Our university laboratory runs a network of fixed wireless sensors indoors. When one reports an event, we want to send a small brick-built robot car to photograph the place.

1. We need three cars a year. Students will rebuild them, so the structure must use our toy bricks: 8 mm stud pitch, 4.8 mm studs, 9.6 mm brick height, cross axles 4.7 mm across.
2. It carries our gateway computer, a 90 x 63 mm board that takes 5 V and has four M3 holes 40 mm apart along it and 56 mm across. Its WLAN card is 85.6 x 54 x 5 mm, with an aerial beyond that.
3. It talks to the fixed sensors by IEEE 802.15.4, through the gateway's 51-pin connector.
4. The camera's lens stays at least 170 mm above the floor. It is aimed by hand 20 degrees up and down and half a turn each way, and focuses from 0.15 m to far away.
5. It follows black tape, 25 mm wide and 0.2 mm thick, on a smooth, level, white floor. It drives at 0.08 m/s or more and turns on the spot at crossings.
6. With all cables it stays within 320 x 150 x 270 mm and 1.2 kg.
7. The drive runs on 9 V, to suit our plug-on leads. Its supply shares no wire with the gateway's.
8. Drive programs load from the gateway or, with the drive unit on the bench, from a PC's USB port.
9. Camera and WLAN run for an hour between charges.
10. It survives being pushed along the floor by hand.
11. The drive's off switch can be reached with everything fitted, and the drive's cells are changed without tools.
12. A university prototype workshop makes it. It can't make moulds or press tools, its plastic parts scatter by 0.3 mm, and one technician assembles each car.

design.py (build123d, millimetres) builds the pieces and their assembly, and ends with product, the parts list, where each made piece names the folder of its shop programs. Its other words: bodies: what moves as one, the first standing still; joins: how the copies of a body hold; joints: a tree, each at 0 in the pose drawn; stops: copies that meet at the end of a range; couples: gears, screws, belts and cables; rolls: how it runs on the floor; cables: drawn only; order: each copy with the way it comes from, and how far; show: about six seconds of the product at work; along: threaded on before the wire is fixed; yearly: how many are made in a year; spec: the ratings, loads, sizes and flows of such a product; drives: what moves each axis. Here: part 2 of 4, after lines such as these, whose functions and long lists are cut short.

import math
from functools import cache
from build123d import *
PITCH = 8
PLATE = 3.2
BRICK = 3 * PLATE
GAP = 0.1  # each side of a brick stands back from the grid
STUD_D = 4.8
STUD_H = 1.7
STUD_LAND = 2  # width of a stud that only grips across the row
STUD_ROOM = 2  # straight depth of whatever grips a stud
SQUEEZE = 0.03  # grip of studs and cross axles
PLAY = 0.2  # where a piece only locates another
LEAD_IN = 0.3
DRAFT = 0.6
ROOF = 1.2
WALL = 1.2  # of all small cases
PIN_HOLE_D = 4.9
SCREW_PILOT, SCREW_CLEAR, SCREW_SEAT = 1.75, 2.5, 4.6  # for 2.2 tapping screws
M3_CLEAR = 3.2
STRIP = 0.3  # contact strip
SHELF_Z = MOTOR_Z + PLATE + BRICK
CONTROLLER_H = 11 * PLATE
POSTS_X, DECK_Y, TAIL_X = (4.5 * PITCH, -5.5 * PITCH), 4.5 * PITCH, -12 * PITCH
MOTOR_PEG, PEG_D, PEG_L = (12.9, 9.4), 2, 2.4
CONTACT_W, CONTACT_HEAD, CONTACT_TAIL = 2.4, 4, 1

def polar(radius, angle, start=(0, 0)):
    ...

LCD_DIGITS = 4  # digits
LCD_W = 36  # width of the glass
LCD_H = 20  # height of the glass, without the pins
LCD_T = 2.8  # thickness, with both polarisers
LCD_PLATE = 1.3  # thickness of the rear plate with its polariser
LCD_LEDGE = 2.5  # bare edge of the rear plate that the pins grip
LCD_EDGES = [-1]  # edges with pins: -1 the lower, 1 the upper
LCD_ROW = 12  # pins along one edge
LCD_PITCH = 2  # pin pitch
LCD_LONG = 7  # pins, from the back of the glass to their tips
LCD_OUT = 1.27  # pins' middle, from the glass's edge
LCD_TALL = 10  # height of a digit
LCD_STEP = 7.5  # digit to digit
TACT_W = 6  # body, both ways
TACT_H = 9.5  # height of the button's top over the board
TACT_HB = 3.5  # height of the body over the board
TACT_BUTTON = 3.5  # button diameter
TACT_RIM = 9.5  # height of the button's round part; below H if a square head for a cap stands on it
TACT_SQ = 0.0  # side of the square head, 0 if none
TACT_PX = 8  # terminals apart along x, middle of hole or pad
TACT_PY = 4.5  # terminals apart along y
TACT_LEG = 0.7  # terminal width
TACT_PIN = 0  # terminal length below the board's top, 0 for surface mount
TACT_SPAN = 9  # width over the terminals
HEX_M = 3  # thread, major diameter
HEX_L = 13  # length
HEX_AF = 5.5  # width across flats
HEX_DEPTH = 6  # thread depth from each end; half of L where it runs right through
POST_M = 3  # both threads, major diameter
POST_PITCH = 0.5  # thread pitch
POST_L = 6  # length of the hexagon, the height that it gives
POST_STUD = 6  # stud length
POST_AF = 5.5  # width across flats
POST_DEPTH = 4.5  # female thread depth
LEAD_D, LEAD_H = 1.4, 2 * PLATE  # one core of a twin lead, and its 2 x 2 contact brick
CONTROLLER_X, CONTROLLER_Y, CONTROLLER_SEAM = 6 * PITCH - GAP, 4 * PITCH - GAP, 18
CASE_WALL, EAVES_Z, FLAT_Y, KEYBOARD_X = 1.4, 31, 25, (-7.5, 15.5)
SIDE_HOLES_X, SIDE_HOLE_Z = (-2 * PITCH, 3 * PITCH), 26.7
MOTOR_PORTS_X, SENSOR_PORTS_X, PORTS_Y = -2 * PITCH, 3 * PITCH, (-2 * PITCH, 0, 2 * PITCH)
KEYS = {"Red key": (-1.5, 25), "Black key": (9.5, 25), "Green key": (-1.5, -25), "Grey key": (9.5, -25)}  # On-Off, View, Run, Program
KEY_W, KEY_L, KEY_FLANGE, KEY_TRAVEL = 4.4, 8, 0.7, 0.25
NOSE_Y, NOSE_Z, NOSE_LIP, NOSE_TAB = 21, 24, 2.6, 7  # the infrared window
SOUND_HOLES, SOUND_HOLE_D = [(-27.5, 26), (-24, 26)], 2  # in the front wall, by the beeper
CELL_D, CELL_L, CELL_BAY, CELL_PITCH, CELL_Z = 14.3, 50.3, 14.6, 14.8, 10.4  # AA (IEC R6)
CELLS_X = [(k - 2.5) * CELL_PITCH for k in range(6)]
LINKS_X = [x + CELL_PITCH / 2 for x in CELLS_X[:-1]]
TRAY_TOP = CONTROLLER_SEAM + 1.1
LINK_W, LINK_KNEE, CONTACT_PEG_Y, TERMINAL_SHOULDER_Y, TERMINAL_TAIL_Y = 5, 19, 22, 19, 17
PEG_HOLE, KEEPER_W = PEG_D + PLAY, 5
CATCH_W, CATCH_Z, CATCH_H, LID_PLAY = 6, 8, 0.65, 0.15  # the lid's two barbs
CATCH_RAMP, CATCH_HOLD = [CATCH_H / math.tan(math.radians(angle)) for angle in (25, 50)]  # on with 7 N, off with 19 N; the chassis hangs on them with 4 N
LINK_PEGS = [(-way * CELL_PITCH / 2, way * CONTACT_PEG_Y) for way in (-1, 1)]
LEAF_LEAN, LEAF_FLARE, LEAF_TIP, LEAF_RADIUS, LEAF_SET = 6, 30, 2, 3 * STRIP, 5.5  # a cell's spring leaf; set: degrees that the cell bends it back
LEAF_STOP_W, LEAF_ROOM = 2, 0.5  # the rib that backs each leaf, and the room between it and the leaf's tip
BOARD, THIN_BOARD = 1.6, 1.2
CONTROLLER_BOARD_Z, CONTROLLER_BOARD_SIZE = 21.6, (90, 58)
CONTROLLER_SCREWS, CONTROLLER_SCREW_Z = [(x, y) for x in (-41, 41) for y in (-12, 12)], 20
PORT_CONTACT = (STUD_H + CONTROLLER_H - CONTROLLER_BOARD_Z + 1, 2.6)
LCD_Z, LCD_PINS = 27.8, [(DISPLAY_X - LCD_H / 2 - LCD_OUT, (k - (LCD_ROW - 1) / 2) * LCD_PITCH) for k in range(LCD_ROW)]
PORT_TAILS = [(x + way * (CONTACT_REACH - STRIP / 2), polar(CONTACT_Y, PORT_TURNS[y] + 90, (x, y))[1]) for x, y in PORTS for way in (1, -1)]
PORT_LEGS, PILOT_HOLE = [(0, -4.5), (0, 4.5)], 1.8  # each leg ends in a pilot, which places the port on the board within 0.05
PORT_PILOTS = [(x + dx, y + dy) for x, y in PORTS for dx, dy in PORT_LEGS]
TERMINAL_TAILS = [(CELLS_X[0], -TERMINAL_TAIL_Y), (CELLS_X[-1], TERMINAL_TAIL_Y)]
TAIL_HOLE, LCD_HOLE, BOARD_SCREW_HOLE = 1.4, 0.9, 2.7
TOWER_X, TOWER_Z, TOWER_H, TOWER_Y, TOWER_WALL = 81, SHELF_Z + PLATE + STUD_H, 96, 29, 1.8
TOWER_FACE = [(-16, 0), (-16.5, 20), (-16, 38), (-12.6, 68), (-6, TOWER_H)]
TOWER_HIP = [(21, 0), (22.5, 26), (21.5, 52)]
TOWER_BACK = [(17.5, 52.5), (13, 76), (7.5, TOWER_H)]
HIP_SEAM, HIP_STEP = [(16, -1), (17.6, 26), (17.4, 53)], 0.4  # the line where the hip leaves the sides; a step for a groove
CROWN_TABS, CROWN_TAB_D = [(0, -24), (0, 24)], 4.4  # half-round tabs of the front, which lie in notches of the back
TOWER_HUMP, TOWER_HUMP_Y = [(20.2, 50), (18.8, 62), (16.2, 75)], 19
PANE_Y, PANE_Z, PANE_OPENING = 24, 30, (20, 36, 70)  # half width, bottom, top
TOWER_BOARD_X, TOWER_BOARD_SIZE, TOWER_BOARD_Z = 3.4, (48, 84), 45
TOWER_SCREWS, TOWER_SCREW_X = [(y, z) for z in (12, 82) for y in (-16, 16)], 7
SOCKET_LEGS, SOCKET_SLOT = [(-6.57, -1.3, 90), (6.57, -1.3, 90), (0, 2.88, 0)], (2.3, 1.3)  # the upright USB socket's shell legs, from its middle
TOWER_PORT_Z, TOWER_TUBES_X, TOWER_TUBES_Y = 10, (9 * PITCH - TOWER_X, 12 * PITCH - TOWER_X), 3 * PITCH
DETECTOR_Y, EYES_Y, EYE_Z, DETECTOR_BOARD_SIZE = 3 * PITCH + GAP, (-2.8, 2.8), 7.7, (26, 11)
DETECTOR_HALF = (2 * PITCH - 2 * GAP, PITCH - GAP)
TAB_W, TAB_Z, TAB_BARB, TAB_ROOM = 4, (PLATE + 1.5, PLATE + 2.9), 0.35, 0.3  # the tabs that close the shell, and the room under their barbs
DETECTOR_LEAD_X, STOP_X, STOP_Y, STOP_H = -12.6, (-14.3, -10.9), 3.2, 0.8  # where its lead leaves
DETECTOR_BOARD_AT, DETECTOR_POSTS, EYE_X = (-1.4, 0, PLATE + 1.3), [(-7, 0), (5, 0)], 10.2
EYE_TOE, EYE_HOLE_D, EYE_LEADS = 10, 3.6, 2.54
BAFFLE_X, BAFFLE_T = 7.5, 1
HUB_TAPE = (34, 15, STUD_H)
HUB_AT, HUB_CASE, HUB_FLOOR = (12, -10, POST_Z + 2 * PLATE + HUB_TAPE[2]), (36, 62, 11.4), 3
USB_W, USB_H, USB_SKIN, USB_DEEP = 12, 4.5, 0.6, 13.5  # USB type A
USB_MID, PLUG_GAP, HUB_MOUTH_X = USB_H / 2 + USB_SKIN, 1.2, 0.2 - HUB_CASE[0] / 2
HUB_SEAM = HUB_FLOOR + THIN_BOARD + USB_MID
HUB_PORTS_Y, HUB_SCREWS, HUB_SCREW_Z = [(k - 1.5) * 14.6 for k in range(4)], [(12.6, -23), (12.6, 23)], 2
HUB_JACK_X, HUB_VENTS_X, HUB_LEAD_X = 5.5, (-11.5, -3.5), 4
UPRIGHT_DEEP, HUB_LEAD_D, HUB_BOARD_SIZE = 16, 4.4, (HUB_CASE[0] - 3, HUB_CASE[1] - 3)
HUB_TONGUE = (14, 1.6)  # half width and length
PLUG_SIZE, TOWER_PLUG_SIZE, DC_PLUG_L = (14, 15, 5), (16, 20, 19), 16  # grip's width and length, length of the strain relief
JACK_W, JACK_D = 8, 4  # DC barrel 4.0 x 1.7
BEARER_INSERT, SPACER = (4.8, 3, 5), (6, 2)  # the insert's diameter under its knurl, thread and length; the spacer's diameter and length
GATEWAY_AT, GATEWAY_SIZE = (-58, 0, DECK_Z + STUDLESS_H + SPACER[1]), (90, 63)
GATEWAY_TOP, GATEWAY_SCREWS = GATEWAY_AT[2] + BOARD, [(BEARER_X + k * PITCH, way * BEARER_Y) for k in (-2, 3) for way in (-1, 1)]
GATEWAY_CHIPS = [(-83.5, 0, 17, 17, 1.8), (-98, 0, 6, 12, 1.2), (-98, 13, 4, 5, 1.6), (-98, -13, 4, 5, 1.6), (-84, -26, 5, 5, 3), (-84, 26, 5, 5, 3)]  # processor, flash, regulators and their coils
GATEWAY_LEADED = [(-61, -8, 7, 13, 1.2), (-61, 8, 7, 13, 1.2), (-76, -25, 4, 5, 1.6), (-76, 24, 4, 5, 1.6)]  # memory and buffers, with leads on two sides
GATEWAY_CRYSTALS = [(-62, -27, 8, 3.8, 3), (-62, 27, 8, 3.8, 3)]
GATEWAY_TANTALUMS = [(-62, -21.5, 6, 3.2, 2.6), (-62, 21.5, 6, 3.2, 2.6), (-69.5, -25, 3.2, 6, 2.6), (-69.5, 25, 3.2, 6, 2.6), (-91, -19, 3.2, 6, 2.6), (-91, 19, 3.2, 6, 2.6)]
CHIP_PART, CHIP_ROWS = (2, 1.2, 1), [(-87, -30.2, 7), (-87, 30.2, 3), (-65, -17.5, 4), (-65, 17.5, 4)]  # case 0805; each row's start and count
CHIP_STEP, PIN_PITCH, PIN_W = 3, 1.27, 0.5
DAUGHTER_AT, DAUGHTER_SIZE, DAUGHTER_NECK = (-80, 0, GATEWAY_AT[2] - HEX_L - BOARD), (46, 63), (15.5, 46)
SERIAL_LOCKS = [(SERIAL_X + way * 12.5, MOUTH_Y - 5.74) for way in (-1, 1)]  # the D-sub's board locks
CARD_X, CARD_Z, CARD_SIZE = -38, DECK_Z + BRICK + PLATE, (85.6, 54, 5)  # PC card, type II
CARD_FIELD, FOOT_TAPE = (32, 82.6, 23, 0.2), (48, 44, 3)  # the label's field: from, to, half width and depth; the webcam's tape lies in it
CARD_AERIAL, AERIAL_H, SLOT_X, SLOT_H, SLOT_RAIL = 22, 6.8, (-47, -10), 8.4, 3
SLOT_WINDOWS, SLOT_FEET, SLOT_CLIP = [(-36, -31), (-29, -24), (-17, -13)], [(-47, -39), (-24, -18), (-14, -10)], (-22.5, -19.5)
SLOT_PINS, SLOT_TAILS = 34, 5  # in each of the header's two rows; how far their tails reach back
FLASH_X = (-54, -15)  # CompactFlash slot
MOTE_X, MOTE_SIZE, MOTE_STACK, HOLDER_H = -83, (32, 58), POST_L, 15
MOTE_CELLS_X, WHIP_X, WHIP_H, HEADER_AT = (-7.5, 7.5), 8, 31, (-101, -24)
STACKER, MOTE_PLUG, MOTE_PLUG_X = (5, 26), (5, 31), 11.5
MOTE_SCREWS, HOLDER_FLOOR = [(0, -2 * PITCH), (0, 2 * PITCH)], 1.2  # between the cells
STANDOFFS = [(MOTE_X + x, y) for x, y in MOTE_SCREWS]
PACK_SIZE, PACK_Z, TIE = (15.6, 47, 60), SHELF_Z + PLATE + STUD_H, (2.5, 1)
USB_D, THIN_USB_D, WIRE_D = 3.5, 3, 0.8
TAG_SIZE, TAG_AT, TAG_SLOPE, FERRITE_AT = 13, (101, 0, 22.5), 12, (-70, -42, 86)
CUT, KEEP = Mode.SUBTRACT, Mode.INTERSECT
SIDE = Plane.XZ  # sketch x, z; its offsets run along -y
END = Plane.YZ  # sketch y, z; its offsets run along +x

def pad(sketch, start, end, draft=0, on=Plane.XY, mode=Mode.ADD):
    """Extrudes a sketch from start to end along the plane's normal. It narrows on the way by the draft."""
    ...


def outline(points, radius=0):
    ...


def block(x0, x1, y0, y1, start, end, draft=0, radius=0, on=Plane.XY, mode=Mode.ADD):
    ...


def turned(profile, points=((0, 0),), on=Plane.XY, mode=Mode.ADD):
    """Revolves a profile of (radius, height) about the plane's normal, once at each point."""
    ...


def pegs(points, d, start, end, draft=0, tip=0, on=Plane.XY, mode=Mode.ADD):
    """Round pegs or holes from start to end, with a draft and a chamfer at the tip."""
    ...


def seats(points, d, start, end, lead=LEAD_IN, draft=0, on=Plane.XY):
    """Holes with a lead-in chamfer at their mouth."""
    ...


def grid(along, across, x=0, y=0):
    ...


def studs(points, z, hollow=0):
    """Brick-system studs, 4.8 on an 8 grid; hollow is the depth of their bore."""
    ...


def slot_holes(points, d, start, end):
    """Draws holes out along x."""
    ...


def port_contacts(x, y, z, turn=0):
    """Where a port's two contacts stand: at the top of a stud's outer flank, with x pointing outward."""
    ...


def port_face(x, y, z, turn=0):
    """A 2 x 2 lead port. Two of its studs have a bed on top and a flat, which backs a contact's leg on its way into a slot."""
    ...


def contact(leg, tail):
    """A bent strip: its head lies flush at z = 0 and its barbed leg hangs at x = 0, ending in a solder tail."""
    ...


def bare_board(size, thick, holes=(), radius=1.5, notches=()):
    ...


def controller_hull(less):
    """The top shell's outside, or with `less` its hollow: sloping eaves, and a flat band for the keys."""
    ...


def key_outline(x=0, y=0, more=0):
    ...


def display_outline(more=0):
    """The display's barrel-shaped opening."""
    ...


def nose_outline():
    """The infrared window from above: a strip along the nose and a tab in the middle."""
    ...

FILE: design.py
@cache
def make_controller_top():
    ceiling, board_top = CONTROLLER_H - CASE_WALL, CONTROLLER_BOARD_Z + BOARD
    with BuildPart() as room:
        add(controller_hull(CASE_WALL))
        for x in SIDE_HOLES_X:
            for way in (-1, 1):
                block(x - 3.7, x + 3.7, way * 26, way * CONTROLLER_Y, CONTROLLER_H, board_top, DRAFT, mode=CUT)
        pegs(CONTROLLER_SCREWS, 5, ceiling, board_top, DRAFT, mode=CUT)
    with BuildPart() as top:
        add(controller_hull(0))
        add(room.part, mode=CUT)
        seats(CONTROLLER_SCREWS, SCREW_PILOT, board_top, ceiling - 1.5, draft=DRAFT)
        for way in (-1, 1):
            seats([(x, SIDE_HOLE_Z) for x in SIDE_HOLES_X], PIN_HOLE_D, way * CONTROLLER_Y, way * 27.2, draft=DRAFT, on=SIDE)
            for x in SIDE_HOLES_X:
                block(x - 2.2, x + 2.2, way * 27.2, way * 30.4, CONTROLLER_H, EAVES_Z - 0.6, 2, mode=CUT)
        for x in (MOTOR_PORTS_X, SENSOR_PORTS_X):
            block(x - PITCH - GAP, x + PITCH + GAP, -3 * PITCH - GAP, 3 * PITCH + GAP, ceiling - 0.2, CONTROLLER_H, mode=CUT)
            block(x - PITCH - GAP - LEAD_IN, x + PITCH + GAP + LEAD_IN, -3 * PITCH - GAP - LEAD_IN, 3 * PITCH + GAP + LEAD_IN, ceiling, ceiling + 2 * LEAD_IN, 30, mode=CUT)  # lead-in
        pad(display_outline(), ceiling, CONTROLLER_H, mode=CUT)
        for x, y in KEYS.values():
            pad(key_outline(x, y, PLAY), ceiling, CONTROLLER_H, mode=CUT)
            pad(key_outline(x, y, PLAY + LEAD_IN), ceiling, ceiling + 2 * LEAD_IN, 30, mode=CUT)
        pad(nose_outline(), ceiling, CONTROLLER_H, mode=CUT)
        pad(nose_notch(), CONTROLLER_X - NOSE_LIP, CONTROLLER_X + 1, on=END, mode=CUT)
        pegs(SOUND_HOLES, SOUND_HOLE_D, CONTROLLER_X - 2 * CASE_WALL, CONTROLLER_X, on=END, mode=CUT)
        studs(grid(1, 6, POSTS_X[0]) + [(x, y) for x, y in grid(3, 6, POSTS_X[1] + PITCH) if x == POSTS_X[1] or abs(y) > PITCH], CONTROLLER_H)
        block(POSTS_X[1] + 6, POSTS_X[1] + 17, -6.5, 6.5, CONTROLLER_H, CONTROLLER_H - 0.3, mode=CUT)  # the badge's field
    return top.part


def nose_notch():
    ceiling = CONTROLLER_H - CASE_WALL
    return outline([(-NOSE_Y + 0.5, NOSE_Z), (NOSE_Y - 0.5, NOSE_Z), (NOSE_Y, ceiling), (-NOSE_Y, ceiling)])


@cache
def make_nose_window():
    with BuildPart() as window:
        pad(nose_outline(), CONTROLLER_H - CASE_WALL, CONTROLLER_H)
        pad(nose_notch(), CONTROLLER_X - NOSE_LIP, CONTROLLER_X + 1, on=END)
        add(controller_hull(0), mode=KEEP)
        add(controller_hull(CASE_WALL), mode=CUT)
    return window.part


@cache
def make_display_window():
    ceiling = CONTROLLER_H - CASE_WALL
    with BuildPart() as window:
        pad(display_outline(-PLAY / 2), ceiling, CONTROLLER_H - 0.2)
        pad(display_outline(1.2), ceiling - 1.1, ceiling)
    return window.part


@cache
def make_port():
    """Its top is z = 0. The flange lies under the shell's roof, and the two legs stand on the board with their pilots in it."""
    half, thick, foot = PITCH - GAP, CASE_WALL + WALL, CONTROLLER_BOARD_Z + BOARD - CONTROLLER_H
    with BuildPart() as port:
        block(-half, half, -half, half, 0, -thick)
        chamfer(port.edges().group_by(Axis.Z)[-1], LEAD_IN)
        block(-half - 1.1, half + 1.1, -half, half, -CASE_WALL, -thick)
        pegs(PORT_LEGS, 3, -thick, foot, 1)
        pegs(PORT_LEGS, PILOT_HOLE - GAP, foot, foot - BOARD + PLAY, tip=LEAD_IN)
        port_face(0, 0, 0)
        for place in port_contacts(0, 0, -STUD_H):  # the slots widen below
            block(-0.8, 0.5, -CONTACT_W / 2, CONTACT_W / 2, -WALL, -thick, on=Plane(place), mode=CUT)
    return port.part


@cache
def make_port_contact():
    return contact(*PORT_CONTACT)


@cache
def make_key():
    """z = 0 is the top of the switch's button."""
    with BuildPart() as key:
        pad(key_outline(more=1), -1.2, KEY_FLANGE)
        pad(key_outline(), KEY_FLANGE, 3.9, 2)
        fillet(key.edges().group_by(Axis.Z)[-1], 0.6)
        seats([(0, 0)], TACT_BUTTON - 0.08, -1.2, 0, lead=0.2)
    return key.part


def make_tact_body():
    side, pin = TACT_W / 2, TACT_PX / 2
    leg = [(side - 0.3, 1), (side - 0.3, 1.3), (side + 0.7, 1.3), (side + 0.7, 0.3), (TACT_SPAN / 2, 0.3), (TACT_SPAN / 2, 0), (side + 0.4, 0), (side + 0.4, 1)]
    if TACT_PIN:  # kinked, so that it holds in the board until it is soldered
        leg = [(side - 0.3, 1), (side - 0.3, 1.3), (pin + 0.15, 1.3), (pin + 0.15, 0), (TACT_SPAN / 2, -1), (pin + 0.15, -2), (pin + 0.1, -TACT_PIN),
               (pin - 0.1, -TACT_PIN), (pin - 0.15, -2), (TACT_SPAN / 2 - 0.3, -1), (pin - 0.15, 0), (pin - 0.15, 1)]
    with BuildPart() as body:
        with Locations((0, 0, (TACT_HB - 0.4) / 2)):
            Box(TACT_W, TACT_W, TACT_HB - 0.4)
        with Locations((0, 0, TACT_HB - 0.2)):
            Box(TACT_W - 0.3, TACT_W - 0.3, 0.4)  # the steel cover
        with Locations(*[(s * 0.38 * TACT_W, t * 0.38 * TACT_W, TACT_HB + 0.1) for s in (-1, 1) for t in (-1, 1)]):
            Cylinder(0.07 * TACT_W, 0.2)  # the pegs that rivet it on
        with Locations((0, 0, TACT_HB)):
            Cylinder(TACT_BUTTON / 2 + 0.1, 2.6, mode=Mode.SUBTRACT)
        for y in (-TACT_PY / 2, TACT_PY / 2):
            with BuildSketch(Plane.XZ.offset(y)):
                with BuildLine():
                    Polyline(*leg, close=True)
                make_face()
                mirror(about=Plane.YZ)
            extrude(amount=TACT_LEG / 2, both=True)
    return body.part


def make_tact_button():
    with BuildPart() as button:
        with Locations((0, 0, TACT_HB - 0.8)):
            Cylinder(TACT_BUTTON / 2, TACT_RIM - TACT_HB + 0.8, align=(Align.CENTER, Align.CENTER, Align.MIN))
        chamfer(button.faces().sort_by(Axis.Z)[-1].edges(), 0.15)
        if TACT_SQ:
            with Locations((0, 0, (TACT_RIM + TACT_H) / 2)):
                Box(TACT_SQ, TACT_SQ, TACT_H - TACT_RIM)  # a cap presses onto it
    return button.part


def make_lcd_glass():
    with BuildPart() as glass:
        with Locations((0, 0, LCD_PLATE / 2)):
            Box(LCD_W, LCD_H, LCD_PLATE)
        with Locations((0, 0, (LCD_PLATE + LCD_T) / 2)):
            Box(LCD_W, LCD_H, LCD_T - LCD_PLATE)
        for edge in LCD_EDGES:  # the front plate stops short, so that the pins reach the rear plate's contacts
            with Locations((0, edge * (LCD_H - LCD_LEDGE) / 2, (LCD_PLATE + LCD_T) / 2)):
                Box(LCD_W, LCD_LEDGE, LCD_T - LCD_PLATE, mode=Mode.SUBTRACT)
    return glass.part


def make_lcd_pins():
    with BuildPart() as pins:
        for edge in LCD_EDGES:
            inner, outer = edge * (LCD_H / 2 - 1.5), edge * (LCD_H / 2 + LCD_OUT)
            with BuildSketch(Plane.YZ):  # a clip with two jaws, and its leg
                with BuildLine():
                    Polyline((inner, LCD_PLATE), (inner, LCD_PLATE + 0.3), (outer + 0.15 * edge, LCD_PLATE + 0.3), (outer + 0.15 * edge, -LCD_LONG), (outer - 0.15 * edge, -LCD_LONG),
                             (outer - 0.15 * edge, -0.3), (inner, -0.3), (inner, 0), (edge * LCD_H / 2, 0), (edge * LCD_H / 2, LCD_PLATE), close=True)
                make_face()
            clip = extrude(amount=0.3, both=True, mode=Mode.PRIVATE)
            with Locations(*[((i - (LCD_ROW - 1) / 2) * LCD_PITCH, 0, 0) for i in range(LCD_ROW)]):
                add(clip)
    return pins.part


def make_lcd_digits():
    bar, wide = 0.12 * LCD_TALL, 0.75 * LCD_STEP
    middle = -sum(LCD_EDGES) * LCD_LEDGE / 2
    with BuildPart() as digits:
        with BuildSketch(Plane.XY.offset(LCD_T)):
            for i in range(LCD_DIGITS):
                x = (i - (LCD_DIGITS - 1) / 2) * LCD_STEP
                with Locations(*[(x, middle + k * (LCD_TALL - bar) / 2) for k in (-1, 0, 1)]):
                    Rectangle(wide - 2 * bar - 0.2, bar)
                with Locations(*[(x + s * (wide - bar) / 2, middle + k * LCD_TALL / 4) for s in (-1, 1) for k in (-1, 1)]):
                    Rectangle(bar, LCD_TALL / 2 - 0.3)
        extrude(amount=0.05)
    return digits.part


@cache
def make_controller_board():
    return bare_board(CONTROLLER_BOARD_SIZE, BOARD, [(CONTROLLER_SCREWS, BOARD_SCREW_HOLE), (PORT_TAILS + TERMINAL_TAILS, TAIL_HOLE), (PORT_PILOTS, PILOT_HOLE), (LCD_PINS, LCD_HOLE)])


CATCH_Y = CONTROLLER_Y - CASE_WALL - 0.1  # the lid's inner face at its barbs
LID_TUBES = [(x, y) for x, y in grid(11, 7) if abs(x) >= 4 * PITCH or abs(x) <= 2 * PITCH and abs(y) <= PITCH]


@cache
def make_cell_lid():
    x, y, skirt = CONTROLLER_X, CONTROLLER_Y, (PITCH - STUD_D + SQUEEZE) / 2 - GAP
    with BuildPart() as lid:
        block(-x, x, -y, y, CONTROLLER_SEAM, 0, DRAFT, radius=0.5)
        block(CASE_WALL - x, x - CASE_WALL, CASE_WALL - y, y - CASE_WALL, CONTROLLER_SEAM, PLATE, DRAFT, mode=CUT)
        block(skirt - x, x - skirt, skirt - y, y - skirt, 0, STUD_ROOM, mode=CUT)
        pegs(LID_TUBES, PITCH * math.sqrt(2) - STUD_D + SQUEEZE, STUD_ROOM, 0)
        pegs(LID_TUBES, STUD_D - 0.2, 0, STUD_ROOM, mode=CUT)
        for way in (-1, 1):  # a barb on each side
            barb = [(CATCH_Y + 0.3, CATCH_Z - CATCH_HOLD), (CATCH_Y, CATCH_Z - CATCH_HOLD), (CATCH_Y - CATCH_H, CATCH_Z), (CATCH_Y, CATCH_Z + CATCH_RAMP), (CATCH_Y + 0.3, CATCH_Z + CATCH_RAMP)]
            pad(outline([(way * at, z) for at, z in barb]), -CATCH_W / 2, CATCH_W / 2, on=END)
    return lid.part


CATCH_WINDOW = (-CATCH_W / 2 - 0.5, CATCH_W / 2 + 0.5, CATCH_Z - CATCH_HOLD + 0.1, CATCH_Z + CATCH_RAMP + 0.3)
LEAF_Y = CELL_L / 2 + STRIP + (TRAY_TOP - CELL_Z) * math.tan(math.radians(LEAF_LEAN))  # outside of the leaf at the tray's top


@cache
def make_cell_tray():
    x, y = CONTROLLER_X - CASE_WALL - LID_PLAY, CONTROLLER_Y - CASE_WALL - LID_PLAY
    ceiling, stop_y, stop_z = TRAY_TOP - WALL, LEAF[-1][0] + STRIP / 2 + LEAF_ROOM, TRAY_TOP + LEAF[-1][1] - 1
    with BuildPart() as tray:
        block(-x, x, -y, y, CONTROLLER_SEAM, PLATE + 1, DRAFT)
        block(-x, x, -y, y, CONTROLLER_SEAM, TRAY_TOP, DRAFT)  # locates the top shell
        block(WALL - x, x - WALL, WALL - y, y - WALL, ceiling, PLATE, -DRAFT, mode=CUT)
        block(*CATCH_WINDOW, -y - 1, 2 * WALL - y, on=SIDE, mode=CUT)
        block(*CATCH_WINDOW, y + 1, y - 2 * WALL, on=SIDE, mode=CUT)
        for at in LINKS_X:
            block(at - 0.6, at + 0.6, -23, 23, ceiling, CELL_Z + 2.6, 1)
        for at in CELLS_X:
            for way in (-1, 1):
                block(at - LINK_W / 2 - 0.2, at + LINK_W / 2 + 0.2, way * (CELL_L / 2 - 0.4), way * (LEAF_Y + 0.6), ceiling, TRAY_TOP, mode=CUT)
                block(at - LEAF_STOP_W / 2, at + LEAF_STOP_W / 2, way * stop_y, way * (y - WALL / 2), ceiling, stop_z)  # stops the leaf when a cell is pushed in
        pegs(CONTROLLER_SCREWS, SCREW_SEAT + 2.2, TRAY_TOP, CONTROLLER_BOARD_Z, 1)
        pegs(CONTROLLER_SCREWS, SCREW_SEAT, ceiling, CONTROLLER_SCREW_Z, mode=CUT)
        pegs(CONTROLLER_SCREWS, SCREW_CLEAR, CONTROLLER_SCREW_Z, CONTROLLER_BOARD_Z, mode=CUT)
        pegs([(at, way * CONTACT_PEG_Y) for at in CELLS_X for way in (-1, 1)], PEG_D, TRAY_TOP, CONTROLLER_BOARD_Z - 0.5, tip=LEAD_IN)
    return tray.part


@cache
def make_contact_keeper():
    """Lies on a row of the tray's pegs, with one hole and five slots; the board presses it onto the cell contacts."""
    end, high = CELLS_X[-1] + KEEPER_W / 2, CONTROLLER_BOARD_Z - TRAY_TOP - STRIP
    with BuildPart() as keeper:
        block(-end, end, -KEEPER_W / 2, KEEPER_W / 2, 0, high, 1, radius=1)
        seats([(at, 0) for at in CELLS_X], PEG_HOLE, 0, high, lead=0.2)
        slot_holes([(at, 0) for at in CELLS_X[:2] + CELLS_X[3:]], PEG_HOLE, 0, high)
    return keeper.part


def strip_section(path):
    """The section of a strip along its centre line."""
    with BuildLine() as line:
        FilletPolyline(*path, radius=LEAF_RADIUS + STRIP / 2)
    with BuildSketch() as section:
        trace(line.line, STRIP)
    return section.sketch


LEAF_KNEE = (CELL_L / 2 + STRIP / 2 - 0.05, CELL_Z - TRAY_TOP)
LEAF = [(LEAF_KNEE[0] + (STRIP / 2 - LEAF_KNEE[1]) * math.tan(math.radians(LEAF_LEAN)), STRIP / 2), LEAF_KNEE, polar(LEAF_TIP, LEAF_FLARE - LEAF_LEAN - 90, LEAF_KNEE)]


def link_outline(end):
    """The link from above, as far as y = end: it crosses from one cell's plus to the next one's minus."""
    left = [(-CELL_PITCH / 2, end), (-CELL_PITCH / 2, LINK_KNEE), (CELL_PITCH / 2, -LINK_KNEE), (CELL_PITCH / 2, -end)]
    return [(x - LINK_W / 2, y) for x, y in left] + [(x + LINK_W / 2, y) for x, y in left[::-1]]


@cache
def make_cell_link():
    with BuildPart() as link:
        pad(outline(link_outline(CONTACT_PEG_Y)), 0, STRIP)
        for way in (-1, 1):
            middle = -way * CELL_PITCH / 2
            pad(strip_section([(way * y, z) for y, z in [(CONTACT_PEG_Y, STRIP / 2), *LEAF]]), middle - LINK_W / 2, middle + LINK_W / 2, on=END)
        pegs(LINK_PEGS, PEG_HOLE, 0, STRIP, mode=CUT)
    return link.part


TERMINAL_TAIL_TOP = CONTROLLER_BOARD_Z + BOARD + 1 - TRAY_TOP


@cache
def make_cell_terminal():
    with BuildPart() as terminal:
        pad(strip_section([(TERMINAL_TAIL_Y, TERMINAL_TAIL_TOP), (TERMINAL_TAIL_Y, STRIP / 2), *LEAF]), -LINK_W / 2, LINK_W / 2, on=END)
        for way in (-1, 1):
            block(way * CONTACT_TAIL / 2, way * LINK_W, 0, TERMINAL_SHOULDER_Y, 0, TERMINAL_TAIL_TOP, mode=CUT)
        pegs([(0, CONTACT_PEG_Y)], PEG_HOLE, 0, STRIP, mode=CUT)
    return terminal.part


@cache
def make_cell():
    r = CELL_D / 2
    with BuildPart() as cell:
        turned([(0, 0), (r - 0.4, 0), (r, 0.5), (r, CELL_L - 1.7), (r - 0.4, CELL_L - 1.2), (2.55, CELL_L - 1.2), (2.55, CELL_L), (0, CELL_L)])
    return cell.part


def screw(head, high, d, long, point):
    """A pan head screw with a cross recess; it bears on z = 0."""
    with BuildPart() as piece:
        turned([(0, -long), (point[0] / 2, -long), (d / 2, point[1] - long), (d / 2, 0), (head / 2, 0), (head / 2, 0.5 * high), (0.32 * head, high), (0, high)])
        for wide, deep in ((0.1 * d, 0.45 * d), (0.45 * d, 0.1 * d)):
            block(-wide, wide, -deep, deep, high, 0.45 * high, mode=CUT)
    return piece.part


@cache
def make_case_screw():
    return screw(4.2, 1.83, 2.2, 9.5, (0.4, 1.76))


@cache
def make_hub_screw():
    return screw(4.2, 1.83, 2.2, 6.5, (0.4, 1.76))


@cache
def make_board_screw():
    return screw(5.6, 2.4, 3, 6, (2.3, 0.36))


@cache
def make_gateway_screw():
    return screw(5.6, 2.4, 3, 8, (2.3, 0.36))


# ================================================================ infrared tower; its window looks along -x
def side_view(*runs):
    """A closed profile through runs of points: a run of three or more is a smooth curve."""
    with BuildSketch() as sketch:
        with BuildLine():
            for run, following in zip(runs, runs[1:] + runs[:1]):
                if len(run) > 1:
                    Spline(*run) if len(run) > 2 else Line(*run)
                Line(run[-1], following[0])
        make_face()
    return sketch.sketch


def shifted(run, dx, dz=0):
    return [(x + dx, z + dz) for x, z in run]


def tower_hull(way, less=0):
    """The front (-1) or back (1) half from outside, or with `less` its hollow. The sole is flat."""
    with BuildPart() as hull:
        block(less - TOWER_Y, TOWER_Y - less, less - 0.5, TOWER_H - less, 0, way * 25, 1, radius=0.4 if less else 1.2, on=END)
        if not less:
            block(-TOWER_Y, TOWER_Y, -5, 0, -30, 30, on=END, mode=CUT)
        if way < 0:
            pad(side_view(shifted(TOWER_FACE, 1.35 * less), [(1, TOWER_H), (1, -1)], [(TOWER_FACE[0][0] + 1.35 * less, -1)]), -TOWER_Y, TOWER_Y, on=SIDE, mode=KEEP)
        else:
            with BuildPart(mode=KEEP):
                pad(side_view(shifted(TOWER_HIP, -less, -less), shifted(TOWER_BACK, -less, -less), [(-1, TOWER_H), (-1, -less)]), -TOWER_Y, TOWER_Y, on=SIDE)
                with BuildPart():
                    block(less - TOWER_HUMP_Y, TOWER_HUMP_Y - less, TOWER_HUMP[0][1] - 4, TOWER_HUMP[-1][1] - less, 8, 24, 2, on=END)
                    pad(side_view(shifted(TOWER_HUMP, -less), [(8, TOWER_HUMP[-1][1]), (8, TOWER_HUMP[0][1] - 4)], [(TOWER_HUMP[0][0] - less, TOWER_HUMP[0][1] - 4)]), -TOWER_Y, TOWER_Y, on=SIDE, mode=KEEP)
    return hull.part


def pane(more=0):
    """The window's dark skin over the face, and with `more` the recess that takes it."""
    with BuildPart() as skin:
        pad(side_view(shifted(TOWER_FACE, -more), shifted(TOWER_FACE, WALL)[::-1]), -TOWER_Y, TOWER_Y, on=SIDE)
        block(-PANE_Y - more, PANE_Y + more, PANE_Z - more, TOWER_H - 0.2 + 10 * more, -20, 0, on=END, mode=KEEP)
    return skin.part


@cache
def make_tower_window():
    return pane()


def tower_tubes(x):
    """Two tubes that reach down between the shelf's studs."""
    tubes = [(x, -TOWER_TUBES_Y), (x, TOWER_TUBES_Y)]
    pegs(tubes, PITCH * math.sqrt(2) - STUD_D + SQUEEZE, 0, -STUD_H, tip=LEAD_IN / 2)
    pegs(tubes, STUD_D - 0.4, -STUD_H, 0, mode=CUT)


@cache
def make_tower_front():
    with BuildPart() as room:
        add(tower_hull(-1, TOWER_WALL))
        pegs(TOWER_SCREWS, 5.2, -20, 0, DRAFT, on=END, mode=CUT)
    with BuildPart() as front:
        add(tower_hull(-1))
        add(room.part, mode=CUT)
        pegs(TOWER_SCREWS, 5.2 - 40 * math.tan(math.radians(DRAFT)), 0, TOWER_BOARD_X, DRAFT, on=END)
        for y, z in TOWER_SCREWS:
            seats([(y, z)], SCREW_PILOT, TOWER_BOARD_X, -6.5 if z > PANE_Z else -12.5, draft=DRAFT, on=END)
        for way in (-1, 1):  # tongues that locate the back
            block(way * (TOWER_Y - TOWER_WALL - 1.2), way * (TOWER_Y - TOWER_WALL - PLAY), 20, 76, 0, 1.6, on=END)
            with BuildPart():
                block(way * (TOWER_Y - TOWER_WALL - 1.4), way * (TOWER_Y - 0.6), 19.8, 76.2, -20, 0, DRAFT, on=END)
                add(tower_hull(-1, 0.8), mode=KEEP)
        pegs(CROWN_TABS, CROWN_TAB_D, TOWER_H - TOWER_WALL, TOWER_H - GAP)
        add(pane(0.1), mode=CUT)
        block(-PANE_OPENING[0], PANE_OPENING[0], *PANE_OPENING[1:], -20, -8, on=END, mode=CUT)
        tower_tubes(TOWER_TUBES_X[0])
    return front.part


@cache
def make_tower_back():
    with BuildPart() as room:
        add(tower_hull(1, TOWER_WALL))
        pegs(TOWER_SCREWS, SCREW_SEAT + 2.8, 25, TOWER_BOARD_X + BOARD, DRAFT, on=END, mode=CUT)
    with BuildPart() as back:
        add(tower_hull(1))
        add(room.part, mode=CUT)
        pegs(TOWER_SCREWS, SCREW_SEAT, TOWER_SCREW_X, 25, -DRAFT, on=END, mode=CUT)
        pegs(TOWER_SCREWS, SCREW_CLEAR, 0, TOWER_SCREW_X, on=END, mode=CUT)
        block(-USB_W / 2 - 0.9, USB_W / 2 + 0.9, TOWER_PORT_Z - USB_MID - 0.3, TOWER_PORT_Z + USB_MID + 0.3, 15, 25, on=END, mode=CUT)
        pegs(CROWN_TABS, CROWN_TAB_D + 3 * PLAY, TOWER_H - 2 * TOWER_WALL, TOWER_H, mode=CUT)
        with BuildPart(mode=CUT):
            pad(side_view(HIP_SEAM, [(25, HIP_SEAM[-1][1]), (25, HIP_SEAM[0][1])]), -TOWER_Y, TOWER_Y, on=SIDE)
            block(HIP_STEP - TOWER_Y, TOWER_Y - HIP_STEP, -5, TOWER_H, 0, 26, 1, on=END, mode=CUT)
        tower_tubes(TOWER_TUBES_X[1])
    return back.part


@cache
def make_tower_board():
    with BuildSketch() as slots:
        for y, z, turn in SOCKET_LEGS:
            with Locations((y, TOWER_PORT_Z + z - TOWER_BOARD_Z)):
                SlotOverall(*SOCKET_SLOT, rotation=turn)
    return bare_board(TOWER_BOARD_SIZE, BOARD, [([(y, z - TOWER_BOARD_Z) for y, z in TOWER_SCREWS], BOARD_SCREW_HOLE)], notches=[slots.sketch])


# ================================================================ plugs and sockets; their mouths are at x = 0 and open toward +x
def usb_socket(deep):
    with BuildPart() as socket:
        block(-USB_W / 2 - USB_SKIN, USB_W / 2 + USB_SKIN, 0, 2 * USB_MID, 0, -deep, radius=0.6, on=END)
        block(-USB_W / 2, USB_W / 2, USB_SKIN, USB_SKIN + USB_H, 0, -11, on=END, mode=CUT)
        block(-5.5, 5.5, USB_MID + 0.1, USB_MID + 1.9, -11, -2.5, on=END)
    return socket.part


@cache
def make_usb_socket():
    return usb_socket(USB_DEEP)


@cache
def make_upright_usb_socket():
    return usb_socket(UPRIGHT_DEEP)


def usb_plug(wide, long, relief, ribs):
    with BuildPart() as plug:
        block(-wide / 2, wide / 2, USB_MID - 3.8, USB_MID + 3.8, PLUG_GAP, PLUG_GAP + long, radius=2.2, on=END)
        chamfer(plug.edges().group_by(Axis.X)[-1], 0.8)
        pegs([(0, USB_MID)], 5.6, PLUG_GAP + long, PLUG_GAP + long + relief, 1.5, on=END)
        for k in range(ribs):
            start = PLUG_GAP + long + (k + 0.4) * relief / ribs
            pegs([(0, USB_MID)], 8 - 0.3 * k, start, start + 0.55 * relief / ribs, on=END)
        block(-USB_W / 2, USB_W / 2, USB_SKIN, USB_SKIN + USB_H, PLUG_GAP, PLUG_GAP - 12, on=END)
        block(-5.7, 5.7, USB_MID, USB_MID + 1.95, PLUG_GAP - 12, PLUG_GAP - 3, on=END, mode=CUT)
    return plug.part


@cache
def make_usb_plug():
    return usb_plug(*PLUG_SIZE, 0)


@cache
def make_tower_plug():
    return usb_plug(*TOWER_PLUG_SIZE, 5)


@cache
def make_dc_socket():
    with BuildPart() as socket:
        block(-JACK_W / 2, JACK_W / 2, 0, 2 * USB_MID, 0, -11.5, on=END)
        seats([(0, USB_MID)], JACK_D, 0, -9.5, lead=0.2, on=END)
        pegs([(0, USB_MID)], 1.65, -9.5, -1.5, tip=0.3, on=END)
    return socket.part


@cache
def make_dc_plug():
    with BuildPart() as plug:
        turned([(0.85, -9), (JACK_D / 2, -9), (JACK_D / 2, 0.5), (3.5, 0.5), (3.5, DC_PLUG_L - 5), (2.4, DC_PLUG_L), (0, DC_PLUG_L), (0, -1), (0.85, -1)], [(0, USB_MID)], END)
    return plug.part


@cache
def make_serial_socket():
    """D-sub, 9 pins, right angle."""
    with BuildPart() as socket:
        block(-15.4, 15.4, 0, 12.5, 0, -0.8, radius=1, on=END)
        block(-10, 10, 0, 11, -0.8, -10.4, on=END)
        block(-15.4, 15.4, 0, 2.5, -0.8, -10.4, on=END)  # its feet, with a board lock in each
        pad(outline([(-9.2, 1.8), (9.2, 1.8), (7.8, 10.7), (-7.8, 10.7)], 2.2), 0, 6, on=END)
        pad(outline([(-8.6, 2.3), (8.6, 2.3), (7.4, 10.2), (-7.4, 10.2)], 1.8), 0, 6, on=END, mode=CUT)
        pegs([(2.77 * (k - 2), 4.8) for k in range(5)] + [(2.77 * (k - 1.5), 7.7) for k in range(4)], 1, 0, 5, on=END)
        with BuildSketch(END):  # screw locks, 4-40 UNC
            with Locations((-12.5, 6.25), (12.5, 6.25)):
                RegularPolygon(2.4, 6, major_radius=False, rotation=30)
                Circle(1.42, mode=CUT)
        extrude(amount=4.8)
    return socket.part


# ================================================================ light detector
DETECTOR_PEGS = [(x + DETECTOR_BOARD_AT[0], y) for x, y in DETECTOR_POSTS]

EYES = [Pos(EYE_X, y, DETECTOR_BOARD_AT[2] + THIN_BOARD) * Rot(0, 0, -math.copysign(EYE_TOE, y)) for y in EYES_Y]


@cache
def make_detector_case():
    (x, y), top, board_top = DETECTOR_HALF, PLATE + BRICK, DETECTOR_BOARD_AT[2] + THIN_BOARD
    with BuildPart() as case:
        block(-x, x, -y, y, PLATE, top, DRAFT)
        block(WALL - x, x - WALL, WALL - y, y - WALL, PLATE, PLATE + 1.5, mode=CUT)
        block(WALL - x, x - WALL, WALL - y, y - WALL, PLATE + 1.5, top - ROOF, DRAFT, mode=CUT)
        pegs([(at, EYE_Z) for at in both((BAFFLE_T + EYE_HOLE_D) / 2)], EYE_HOLE_D, x - 2 * WALL, x, on=END, mode=CUT)
        block(BAFFLE_X, x - WALL / 2, -BAFFLE_T / 2, BAFFLE_T / 2, top - ROOF, board_top + GAP, DRAFT)
        pegs(DETECTOR_PEGS, 4.1, top - ROOF, board_top, DRAFT)  # hold the board down
        pegs(DETECTOR_PEGS, PEG_D, board_top, top - ROOF - 0.5, DRAFT, mode=CUT)
        block(-TAB_W / 2 - PLAY, TAB_W / 2 + PLAY, TAB_Z[0] - TAB_ROOM, TAB_Z[1] + PLAY, -y, y, on=SIDE, mode=CUT)
        studs(grid(4, 2), top)
        for way in (-1, 1):  # the second of the two studs that carry it is a diamond pin
            flank = PITCH / 2 + way * STUD_LAND / 2
            block(-x, -PITCH, flank, flank + way * STUD_D / 2, top, top + STUD_H, mode=CUT)
    return case.part


@cache
def make_detector_base():
    (x, y), board_z = DETECTOR_HALF, DETECTOR_BOARD_AT[2]
    skirt = (PITCH - STUD_D + SQUEEZE) / 2 - GAP
    with BuildPart() as base:
        block(-x, x, -y, y, PLATE, 0, DRAFT)
        block(skirt - x - GAP, x + GAP - skirt, skirt - y, y - skirt, 0, STUD_ROOM, mode=CUT)
        pegs(grid(3, 1), PITCH * math.sqrt(2) - STUD_D + SQUEEZE, STUD_ROOM, 0)
        pegs(grid(3, 1), STUD_D - 0.2, 0, STUD_ROOM, mode=CUT)
        rim_x, rim_y = x - WALL - PLAY / 2, y - WALL - PLAY / 2
        block(-rim_x, rim_x, -rim_y, rim_y, PLATE, board_z)  # spigot for the case, and the board's bed
        block(WALL - rim_x, rim_x - WALL, 1.6 - rim_y, rim_y - 1.6, PLATE, board_z, mode=CUT)
        low, high = TAB_Z
        tab = [(rim_y - 1, board_z), (rim_y, board_z), (rim_y, low), (y - WALL + TAB_BARB, low), (y - WALL + TAB_BARB, low + 0.3), (rim_y, high), (rim_y - 1, high)]
        for way in (-1, 1):
            pad(outline([(way * at, z) for at, z in tab]), -TAB_W / 2, TAB_W / 2, on=END)
        pegs(DETECTOR_PEGS, PEG_D - PLAY, PLATE, board_z + THIN_BOARD - 0.1, tip=0.2)
        block(-x, STOP_X[1], -STOP_Y - PLAY / 2, STOP_Y + PLAY / 2, PLATE, board_z, mode=CUT)  # the stop lies in a gap of the spigot
        block(-x - 1, DETECTOR_LEAD_X + LEAD_D / 2 + PLAY, -LEAD_D - PLAY, LEAD_D + PLAY, 0, PLATE, radius=0.6, mode=CUT)  # the lead is laid into this notch from the end
    return base.part


@cache
def make_lead_stop():
    """Moulded on the detector's lead. It bridges the base's notch and takes the lead's pull; board and case shut it in."""
    with BuildPart() as stop:
        block(*STOP_X, -STOP_Y, STOP_Y, PLATE, PLATE + STOP_H)
        pegs([(DETECTOR_LEAD_X, y) for y in (-LEAD_D / 2, LEAD_D / 2)], LEAD_D + 0.1, PLATE, DETECTOR_BOARD_AT[2], mode=CUT)
    return stop.part


@cache
def make_detector_board():
    return bare_board(DETECTOR_BOARD_SIZE, THIN_BOARD, [(DETECTOR_POSTS, PEG_D)], radius=1)


@cache
def make_eye():
    """A 3 mm diode or phototransistor that lies along x, its leads bent down to the board at z = 0."""
    axis = EYE_Z - DETECTOR_BOARD_AT[2] - THIN_BOARD
    with BuildPart() as eye:
        turned([(0, 0), (1.9, 0), (1.9, 1), (1.5, 1), (1.5, 3), (1, 3.9), (0, 4.2)], [(0, axis)], END)
        for y in both(EYE_LEADS / 2):
            block(-2, 0, y - 0.25, y + 0.25, axis - 0.25, axis + 0.25)
            block(-2, -1.5, y - 0.25, y + 0.25, 0, axis)
            block(-3.2, -1.5, y - 0.25, y + 0.25, 0, 0.4)
    return eye.part


# ================================================================ USB hub
def hub_openings():
    """For the four ports, the power socket and two vents: x0, x1, y0, y1 and the height to each side of the seam."""
    rear, right = (-HUB_CASE[0] / 2 - 3, -HUB_CASE[0] / 2 + 2 * WALL), (-HUB_CASE[1] / 2 - 3, -HUB_CASE[1] / 2 + 2 * WALL)
    ports = [(*rear, at - USB_W / 2 - 0.7, at + USB_W / 2 + 0.7, USB_MID + 0.1) for at in HUB_PORTS_Y]
    return [*ports, (HUB_JACK_X - JACK_W / 2 - 0.1, HUB_JACK_X + JACK_W / 2 + 0.1, *right, USB_MID + 0.1), *[(at - 2.8, at + 2.8, *right, 1) for at in HUB_VENTS_X]]


def hub_half(end):
    """A half of the case, from the seam to z = end, with its share of every opening."""
    x, y, way = HUB_CASE[0] / 2, HUB_CASE[1] / 2, math.copysign(1, end - HUB_SEAM)
    with BuildPart() as half:
        block(-x, x, -y, y, HUB_SEAM, end, 1, radius=2)
        fillet(half.edges().group_by(Axis.Z)[-1 if way > 0 else 0], 0.8)
        block(WALL - x, x - WALL, WALL - y, y - WALL, HUB_SEAM, end - way * WALL, 1, radius=0.8, mode=CUT)
        for *plan, high in hub_openings():
            block(*plan, HUB_SEAM, HUB_SEAM + way * high, mode=CUT)
        pegs([(HUB_LEAD_X, HUB_SEAM)], HUB_LEAD_D, -y - 1, -y + 2 * WALL, on=SIDE, mode=CUT)
    return half.part


@cache
def make_hub_base():
    with BuildPart() as base:
        add(hub_half(0))
        pegs(HUB_SCREWS, SCREW_SEAT + 2, WALL, HUB_FLOOR)
        pegs(HUB_SCREWS, SCREW_SEAT, 0, HUB_SCREW_Z, mode=CUT)
        pegs(HUB_SCREWS, SCREW_CLEAR, HUB_SCREW_Z, HUB_FLOOR, mode=CUT)
        block(-14, -12.8, -28, 28, WALL, HUB_FLOOR)  # under the sockets
    return base.part


@cache
def make_hub_cover():
    (tongue, reach), inside, ceiling = HUB_TONGUE, HUB_CASE[0] / 2 - WALL, HUB_CASE[2] - WALL
    with BuildPart() as cover:
        add(hub_half(HUB_CASE[2]))
        pegs(HUB_SCREWS, 5, ceiling, HUB_FLOOR + THIN_BOARD)
        seats(HUB_SCREWS, SCREW_PILOT, HUB_FLOOR + THIN_BOARD, ceiling - 0.6)
        block(inside - WALL - PLAY, inside + WALL / 2, -tongue, tongue, ceiling, HUB_SEAM)
        block(inside - WALL - PLAY, inside - PLAY, -tongue, tongue, HUB_SEAM, HUB_SEAM - reach, 5)  # this tongue and the sockets locate it on the base
    return cover.part


@cache
def make_hub_bush():
    """The strain relief that is moulded on the hub's lead; z = 0 is the case's outside."""
    bore, groove = (USB_D + 0.1) / 2, HUB_LEAD_D / 2
    with BuildPart() as bush:
        turned([(bore, -WALL - 1.4), (2.7, -WALL - 1.4), (2.7, -WALL - PLAY), (groove, -WALL - PLAY), (groove, 0), (3, 0), (groove, 4), (bore, 4)])
    return bush.part


@cache
def make_hub_board():
    return bare_board(HUB_BOARD_SIZE, THIN_BOARD, [(HUB_SCREWS, BOARD_SCREW_HOLE)], radius=1)


def tape(long, wide, thick):
    with BuildPart() as strip:
        block(-long / 2, long / 2, -wide / 2, wide / 2, 0, -thick)
    return strip.part


@cache
def make_tape():
    return tape(*HUB_TAPE)


@cache
def make_foot_tape():
    return tape(*FOOT_TAPE)


# ================================================================ gateway, card and mote
def sleeve(outside, bore, start, end):
    with BuildPart() as piece:
        turned([(bore / 2, start), (outside / 2, start), (outside / 2, end), (bore / 2, end)])
    return piece.part


@cache
def make_bearer_insert():
    """Its knurl, which melts into the beam, is left off"""
    return sleeve(*BEARER_INSERT[:2], 0, -BEARER_INSERT[2])


@cache
def make_spacer():
    return sleeve(SPACER[0], M3_CLEAR, 0, SPACER[1])


@cache
def make_gateway_board():
    return bare_board(GATEWAY_SIZE, BOARD, [([(x - GATEWAY_AT[0], y) for x, y in STANDOFFS + GATEWAY_SCREWS], M3_CLEAR)])


def packages(rows, draft=0, radius=0):
    for x, y, long, wide, high in rows:
        block(x - long / 2, x + long / 2, y - wide / 2, y + wide / 2, 0, high, draft, radius)


def pin_row(profile, count, middle=0):
    """A row of bent pins along y, from their profile in x and z."""
    with BuildPart(mode=Mode.PRIVATE) as pin:
        pad(outline(profile), -PIN_W / 2, PIN_W / 2, on=SIDE)
    with Locations((0, middle)), GridLocations(0, PIN_PITCH, 1, count):
        add(pin.part)


@cache
def make_gateway_chips():
    """Processor, memory, buffers and coils. Like all that is soldered to the gateway, they stand on z = 0."""
    with BuildPart() as chips:
        packages(GATEWAY_CHIPS)
        packages(GATEWAY_LEADED)
    return chips.part


@cache
def make_gateway_capacitors():
    with BuildPart() as capacitors:
        packages(GATEWAY_TANTALUMS, 5)
        packages([(x + k * CHIP_STEP, y, *CHIP_PART) for x, y, count in CHIP_ROWS for k in range(count)])
    return capacitors.part


@cache
def make_gateway_metal():
    """The crystals' cans and the chips' leads."""
    with BuildPart() as metal:
        packages(GATEWAY_CRYSTALS, radius=1.8)
        for x, y, long, wide, high in GATEWAY_LEADED:
            for way in (-1, 1):
                lead = [(0, 0), (1.2, 0), (1.2, 0.25), (0.6, 0.25), (0.4, high / 2), (0, high / 2)]
                pin_row([(x + way * (long / 2 + out), z) for out, z in lead], round(wide / PIN_PITCH), y)
    return metal.part


def daughter_outline():
    """The rear end is narrowed to pass between the hanging bricks."""
    x, y, neck, narrow = DAUGHTER_SIZE[0] / 2, DAUGHTER_SIZE[1] / 2, DAUGHTER_NECK[0] - DAUGHTER_SIZE[0] / 2, DAUGHTER_NECK[1] / 2
    half = [(x, y), (neck, y), (neck, narrow), (-x, narrow)]
    return outline(half + [(a, -b) for a, b in half[::-1]], 1)


@cache
def make_daughter_board():
    with BuildPart() as board:
        pad(daughter_outline(), 0, BOARD)
        pegs([(x - DAUGHTER_AT[0], y) for x, y in STANDOFFS + SERIAL_LOCKS], M3_CLEAR, 0, BOARD, mode=CUT)
    return board.part


def make_hex_standoff():
    up = (Align.CENTER, Align.CENTER, Align.MIN)
    with BuildPart() as standoff:
        Cylinder(0.59 * HEX_AF, HEX_L, align=up)
        chamfer(standoff.edges().filter_by(GeomType.CIRCLE), 0.08 * HEX_AF)  # turned ends, which cut the hexagon's corners
        with BuildSketch():
            RegularPolygon(HEX_AF / 2, 6, major_radius=False, rotation=30)
        extrude(amount=HEX_L, mode=Mode.INTERSECT)
        with Locations((0, 0, 0), (0, 0, HEX_L - HEX_DEPTH)):
            Cylinder(HEX_M / 2, HEX_DEPTH, align=up, mode=Mode.SUBTRACT)  # threads, at their major diameter
    return standoff.part


def make_post_standoff():
    up, down = (Align.CENTER, Align.CENTER, Align.MIN), (Align.CENTER, Align.CENTER, Align.MAX)
    with BuildPart() as standoff:
        Cylinder(0.59 * POST_AF, POST_L, align=up)
        chamfer(standoff.edges().filter_by(GeomType.CIRCLE), 0.08 * POST_AF)  # turned ends, which cut the hexagon's corners
        with BuildSketch():
            RegularPolygon(POST_AF / 2, 6, major_radius=False, rotation=30)
        extrude(amount=POST_L, mode=Mode.INTERSECT)
        with Locations((0, 0, POST_L)):
            Cylinder(POST_M / 2, POST_DEPTH, align=down, mode=Mode.SUBTRACT)  # female thread, at its major diameter
        Cylinder(POST_M / 2 - 0.65 * POST_PITCH, 1.5 * POST_PITCH, align=down)  # undercut
        with Locations((0, 0, -1.5 * POST_PITCH)):
            Cylinder(POST_M / 2, POST_STUD - 1.5 * POST_PITCH, align=down)  # stud
        chamfer(standoff.edges().group_by(Axis.Z)[0], 0.6 * POST_PITCH)
    return standoff.part


def stacking_socket(wide, long, high):
    with BuildPart() as socket:
        block(-wide / 2, wide / 2, -long / 2, long / 2, 0, high)
        block(1 - wide / 2, wide / 2 - 1, 1 - long / 2, long / 2 - 1, high, high - 3, mode=CUT)
    return socket.part


def stacking_plug(wide, long, high):
    with BuildPart() as plug:
        block(-wide / 2, wide / 2, -long / 2, long / 2, 0, -high)
        block(1 - wide / 2, wide / 2 - 1, 1 - long / 2, long / 2 - 1, -high, -high - 2.8)
    return plug.part


@cache
def make_stacker_socket():
    return stacking_socket(*STACKER, 8.5)


@cache
def make_stacker_plug():
    return stacking_plug(*STACKER, HEX_L - 8.5)


@cache
def make_mote_socket():
    return stacking_socket(*MOTE_PLUG, 4)


@cache
def make_mote_plug():
    return stacking_plug(*MOTE_PLUG, MOTE_STACK - 4)


@cache
def make_card_slot():
    """An open frame: the pin header, and two grooved rails on feet, with windows; it stands on z = 0."""
    y, floor = CARD_SIZE[1] / 2, CARD_Z - GATEWAY_TOP
    with BuildPart() as slot:
        block(*SLOT_X, -y - SLOT_RAIL, y + SLOT_RAIL, floor - 0.6, SLOT_H)
        for foot in SLOT_FEET:
            block(*foot, -y - SLOT_RAIL, y + SLOT_RAIL, 0, floor)
        block(CARD_X, SLOT_X[1], -y, y, floor, floor + CARD_SIZE[2], mode=CUT)
        block(CARD_X, SLOT_X[1], 2 - y, y - 2, 0, SLOT_H, mode=CUT)
        for window in SLOT_WINDOWS:
            block(*window, floor + 1, floor + CARD_SIZE[2] - 1, -2 * y, 2 * y, on=SIDE, mode=CUT)
        block(SLOT_X[0], SLOT_X[0] + 4, 4 - y, y - 4, SLOT_H - 2, SLOT_H, mode=CUT)  # the header steps down to its pins
    return slot.part


@cache
def make_slot_contacts():
    """The tails of the header's two rows of pins, and an earth clip over each rail."""
    side = CARD_SIZE[1] / 2 + SLOT_RAIL
    with BuildPart() as contacts:
        for reach, high in ((SLOT_TAILS, 5), (SLOT_TAILS / 2, 3)):
            knee, heel = SLOT_X[0] - reach + 1, SLOT_X[0] - reach
            pin_row([(SLOT_X[0], high), (knee, high), (knee, STRIP), (heel, STRIP), (heel, 0), (knee + STRIP, 0), (knee + STRIP, high - STRIP), (SLOT_X[0], high - STRIP)], SLOT_PINS)
        clip = [(side + 1.2, 0), (side + 1.2, STRIP), (side + STRIP, STRIP), (side + STRIP, SLOT_H + STRIP), (side - 4, SLOT_H + STRIP), (side - 4, SLOT_H), (side, SLOT_H), (side, 0)]
        for way in (-1, 1):
            pad(outline([(way * y, z) for y, z in clip]), *SLOT_CLIP, on=END)
    return contacts.part


@cache
def make_flash_slot():
    with BuildPart() as slot:
        block(*FLASH_X, -24, 24, 0, -5.5)
        block(FLASH_X[0] + 5, FLASH_X[1], -21.5, 21.5, -0.2, -5.2, mode=CUT)
        block(FLASH_X[0] + 5, FLASH_X[1], -20.5, 20.5, 0, -5.5, mode=CUT)
    return slot.part


@cache
def make_card():
    (long, wide, thick), (start, end, half, deep) = CARD_SIZE, CARD_FIELD
    with BuildPart() as card:
        block(0, long, -wide / 2, wide / 2, 0, thick)
        block(start, end, -half, half, thick, thick - deep, radius=2, mode=CUT)
    return card.part


@cache
def make_card_aerial():
    with BuildPart() as aerial:
        block(0, CARD_AERIAL, -CARD_SIZE[1] / 2, CARD_SIZE[1] / 2, 0.8, AERIAL_H)
        fillet(aerial.edges().filter_by(Axis.Z).group_by(Axis.X)[-1], 5)
        fillet([edge for edge in aerial.edges() if edge.center().X > CARD_AERIAL - 4 and abs((edge @ 0).Z - (edge @ 1).Z) < 0.1], 1.8)
    return aerial.part


@cache
def make_battery_header():
    with BuildPart() as header:
        block(-1.8, 1.8, -4, 4, 0, 10)
        block(-1, 1, -3.2, 3.2, 10, 4, mode=CUT)
        pegs([(0, -1.25), (0, 1.25)], 0.6, 4, 9)
    return header.part


@cache
def make_mote_board():
    return bare_board(MOTE_SIZE, BOARD, [(MOTE_SCREWS, M3_CLEAR)])


@cache
def make_mote_holder():
    x, y, half = MOTE_SIZE[0] / 2, MOTE_SIZE[1] / 2, CELL_L / 2
    axis = [(at, CELL_D / 2 + 1) for at in MOTE_CELLS_X]
    with BuildPart() as holder:
        block(-x, x, -y, y, 0, HOLDER_H)
        fillet(holder.edges().filter_by(Axis.Y).group_by(Axis.Z)[-1], 5)
        pegs(axis, CELL_BAY, -half - 2, half + 2, on=SIDE, mode=CUT)
        for at, z in axis:
            block(at - CELL_BAY / 2, at + CELL_BAY / 2, -half - 2, half + 2, z, HOLDER_H, mode=CUT)
        pegs(MOTE_SCREWS, 7, HOLDER_FLOOR, HOLDER_H, mode=CUT)
        pegs(MOTE_SCREWS, M3_CLEAR, 0, HOLDER_FLOOR, mode=CUT)
    return holder.part


@cache
def make_holder_contacts():
    """At each end of each cell a conical spring, held by an eyelet outside the wall."""
    half, outside = CELL_L / 2, MOTE_SIZE[1] / 2
    axis = [(at, CELL_D / 2 + 1) for at in MOTE_CELLS_X]
    with BuildPart() as contacts:
        for way in (-1, 1):
            turned([(r, way * y) for r, y in [(3.4, half + 2), (4, half + 2), (2.2, half - 0.2), (1.6, half - 0.2)]], axis, SIDE)  # coils
            turned([(r, way * y) for r, y in [(0.8, outside), (1.9, outside), (1.7, outside + 0.5), (1, outside + 0.5)]], axis, SIDE)
    return contacts.part


@cache
def make_whip():
    """The aerial on its right-angle plug, under the mote's edge at y = 0."""
    with BuildPart() as whip:
        block(-1.8, 1.8, -5, 4.2, 0, -3.6)
        turned([(0, 0), (1.6, 0), (1.6, 8), (1.1, 10), (1.1, WHIP_H - 0.5), (0.6, WHIP_H), (0, WHIP_H)], [(0, 2.4)])
    return whip.part


@cache
def make_power_pack():
    x, y, high = PACK_SIZE[0] / 2, PACK_SIZE[1] / 2, PACK_SIZE[2]
    with BuildPart() as pack:
        block(-x, x, -y, y, 0, high, radius=3)
        fillet(pack.edges().group_by(Axis.Z)[-1], 2)
    return pack.part


@cache
def make_pack_tie():
    """Drawn tight round the pack, the tray's side bricks and its floor; z = 0 is the tray's underside."""
    (wide, thick), side, top = TIE, 4 * PITCH - GAP, PACK_Z + PACK_SIZE[2] - SHELF_Z
    half = [(side, 0), (side, PLATE + BRICK), (PACK_SIZE[1] / 2, top)]
    loop = outline(half + [(-y, z) for y, z in half[::-1]])
    with BuildSketch() as band:
        offset(loop, thick)
        add(loop, mode=CUT)
    with BuildPart() as tie:
        pad(band.sketch, -wide / 2, wide / 2, on=END)
        block(-2.2, 2.2, -2.2, 2.2, top, top + 3.6, radius=0.6)
        block(-wide / 2, wide / 2, -1, 1, top + thick, top + 3.6, mode=CUT)  # the head, with the pawl's window
    return tie.part


@cache
def make_ferrite():
    with BuildPart() as sleeve:
        turned([(1.75, -9), (3.2, -9), (4.5, -7), (4.5, 7), (3.2, 9), (1.75, 9)])
    return sleeve.part


@cache
def make_tag():
    """A flag that is wrapped round its cable, which runs along x, and hangs by a corner."""
    with BuildPart() as tag:
        with BuildSketch(SIDE):
            with Locations((-2, -0.6 * TAG_SIZE)):
                RectangleRounded(TAG_SIZE, TAG_SIZE, 1, rotation=45)
        extrude(amount=0.15, both=True)
        pegs([(0, 0)], THIN_USB_D + 0.5, -5, 2, on=END)
        pegs([(0, 0)], THIN_USB_D + 0.1, -TAG_SIZE, TAG_SIZE, on=END, mode=CUT)
    return tag.part
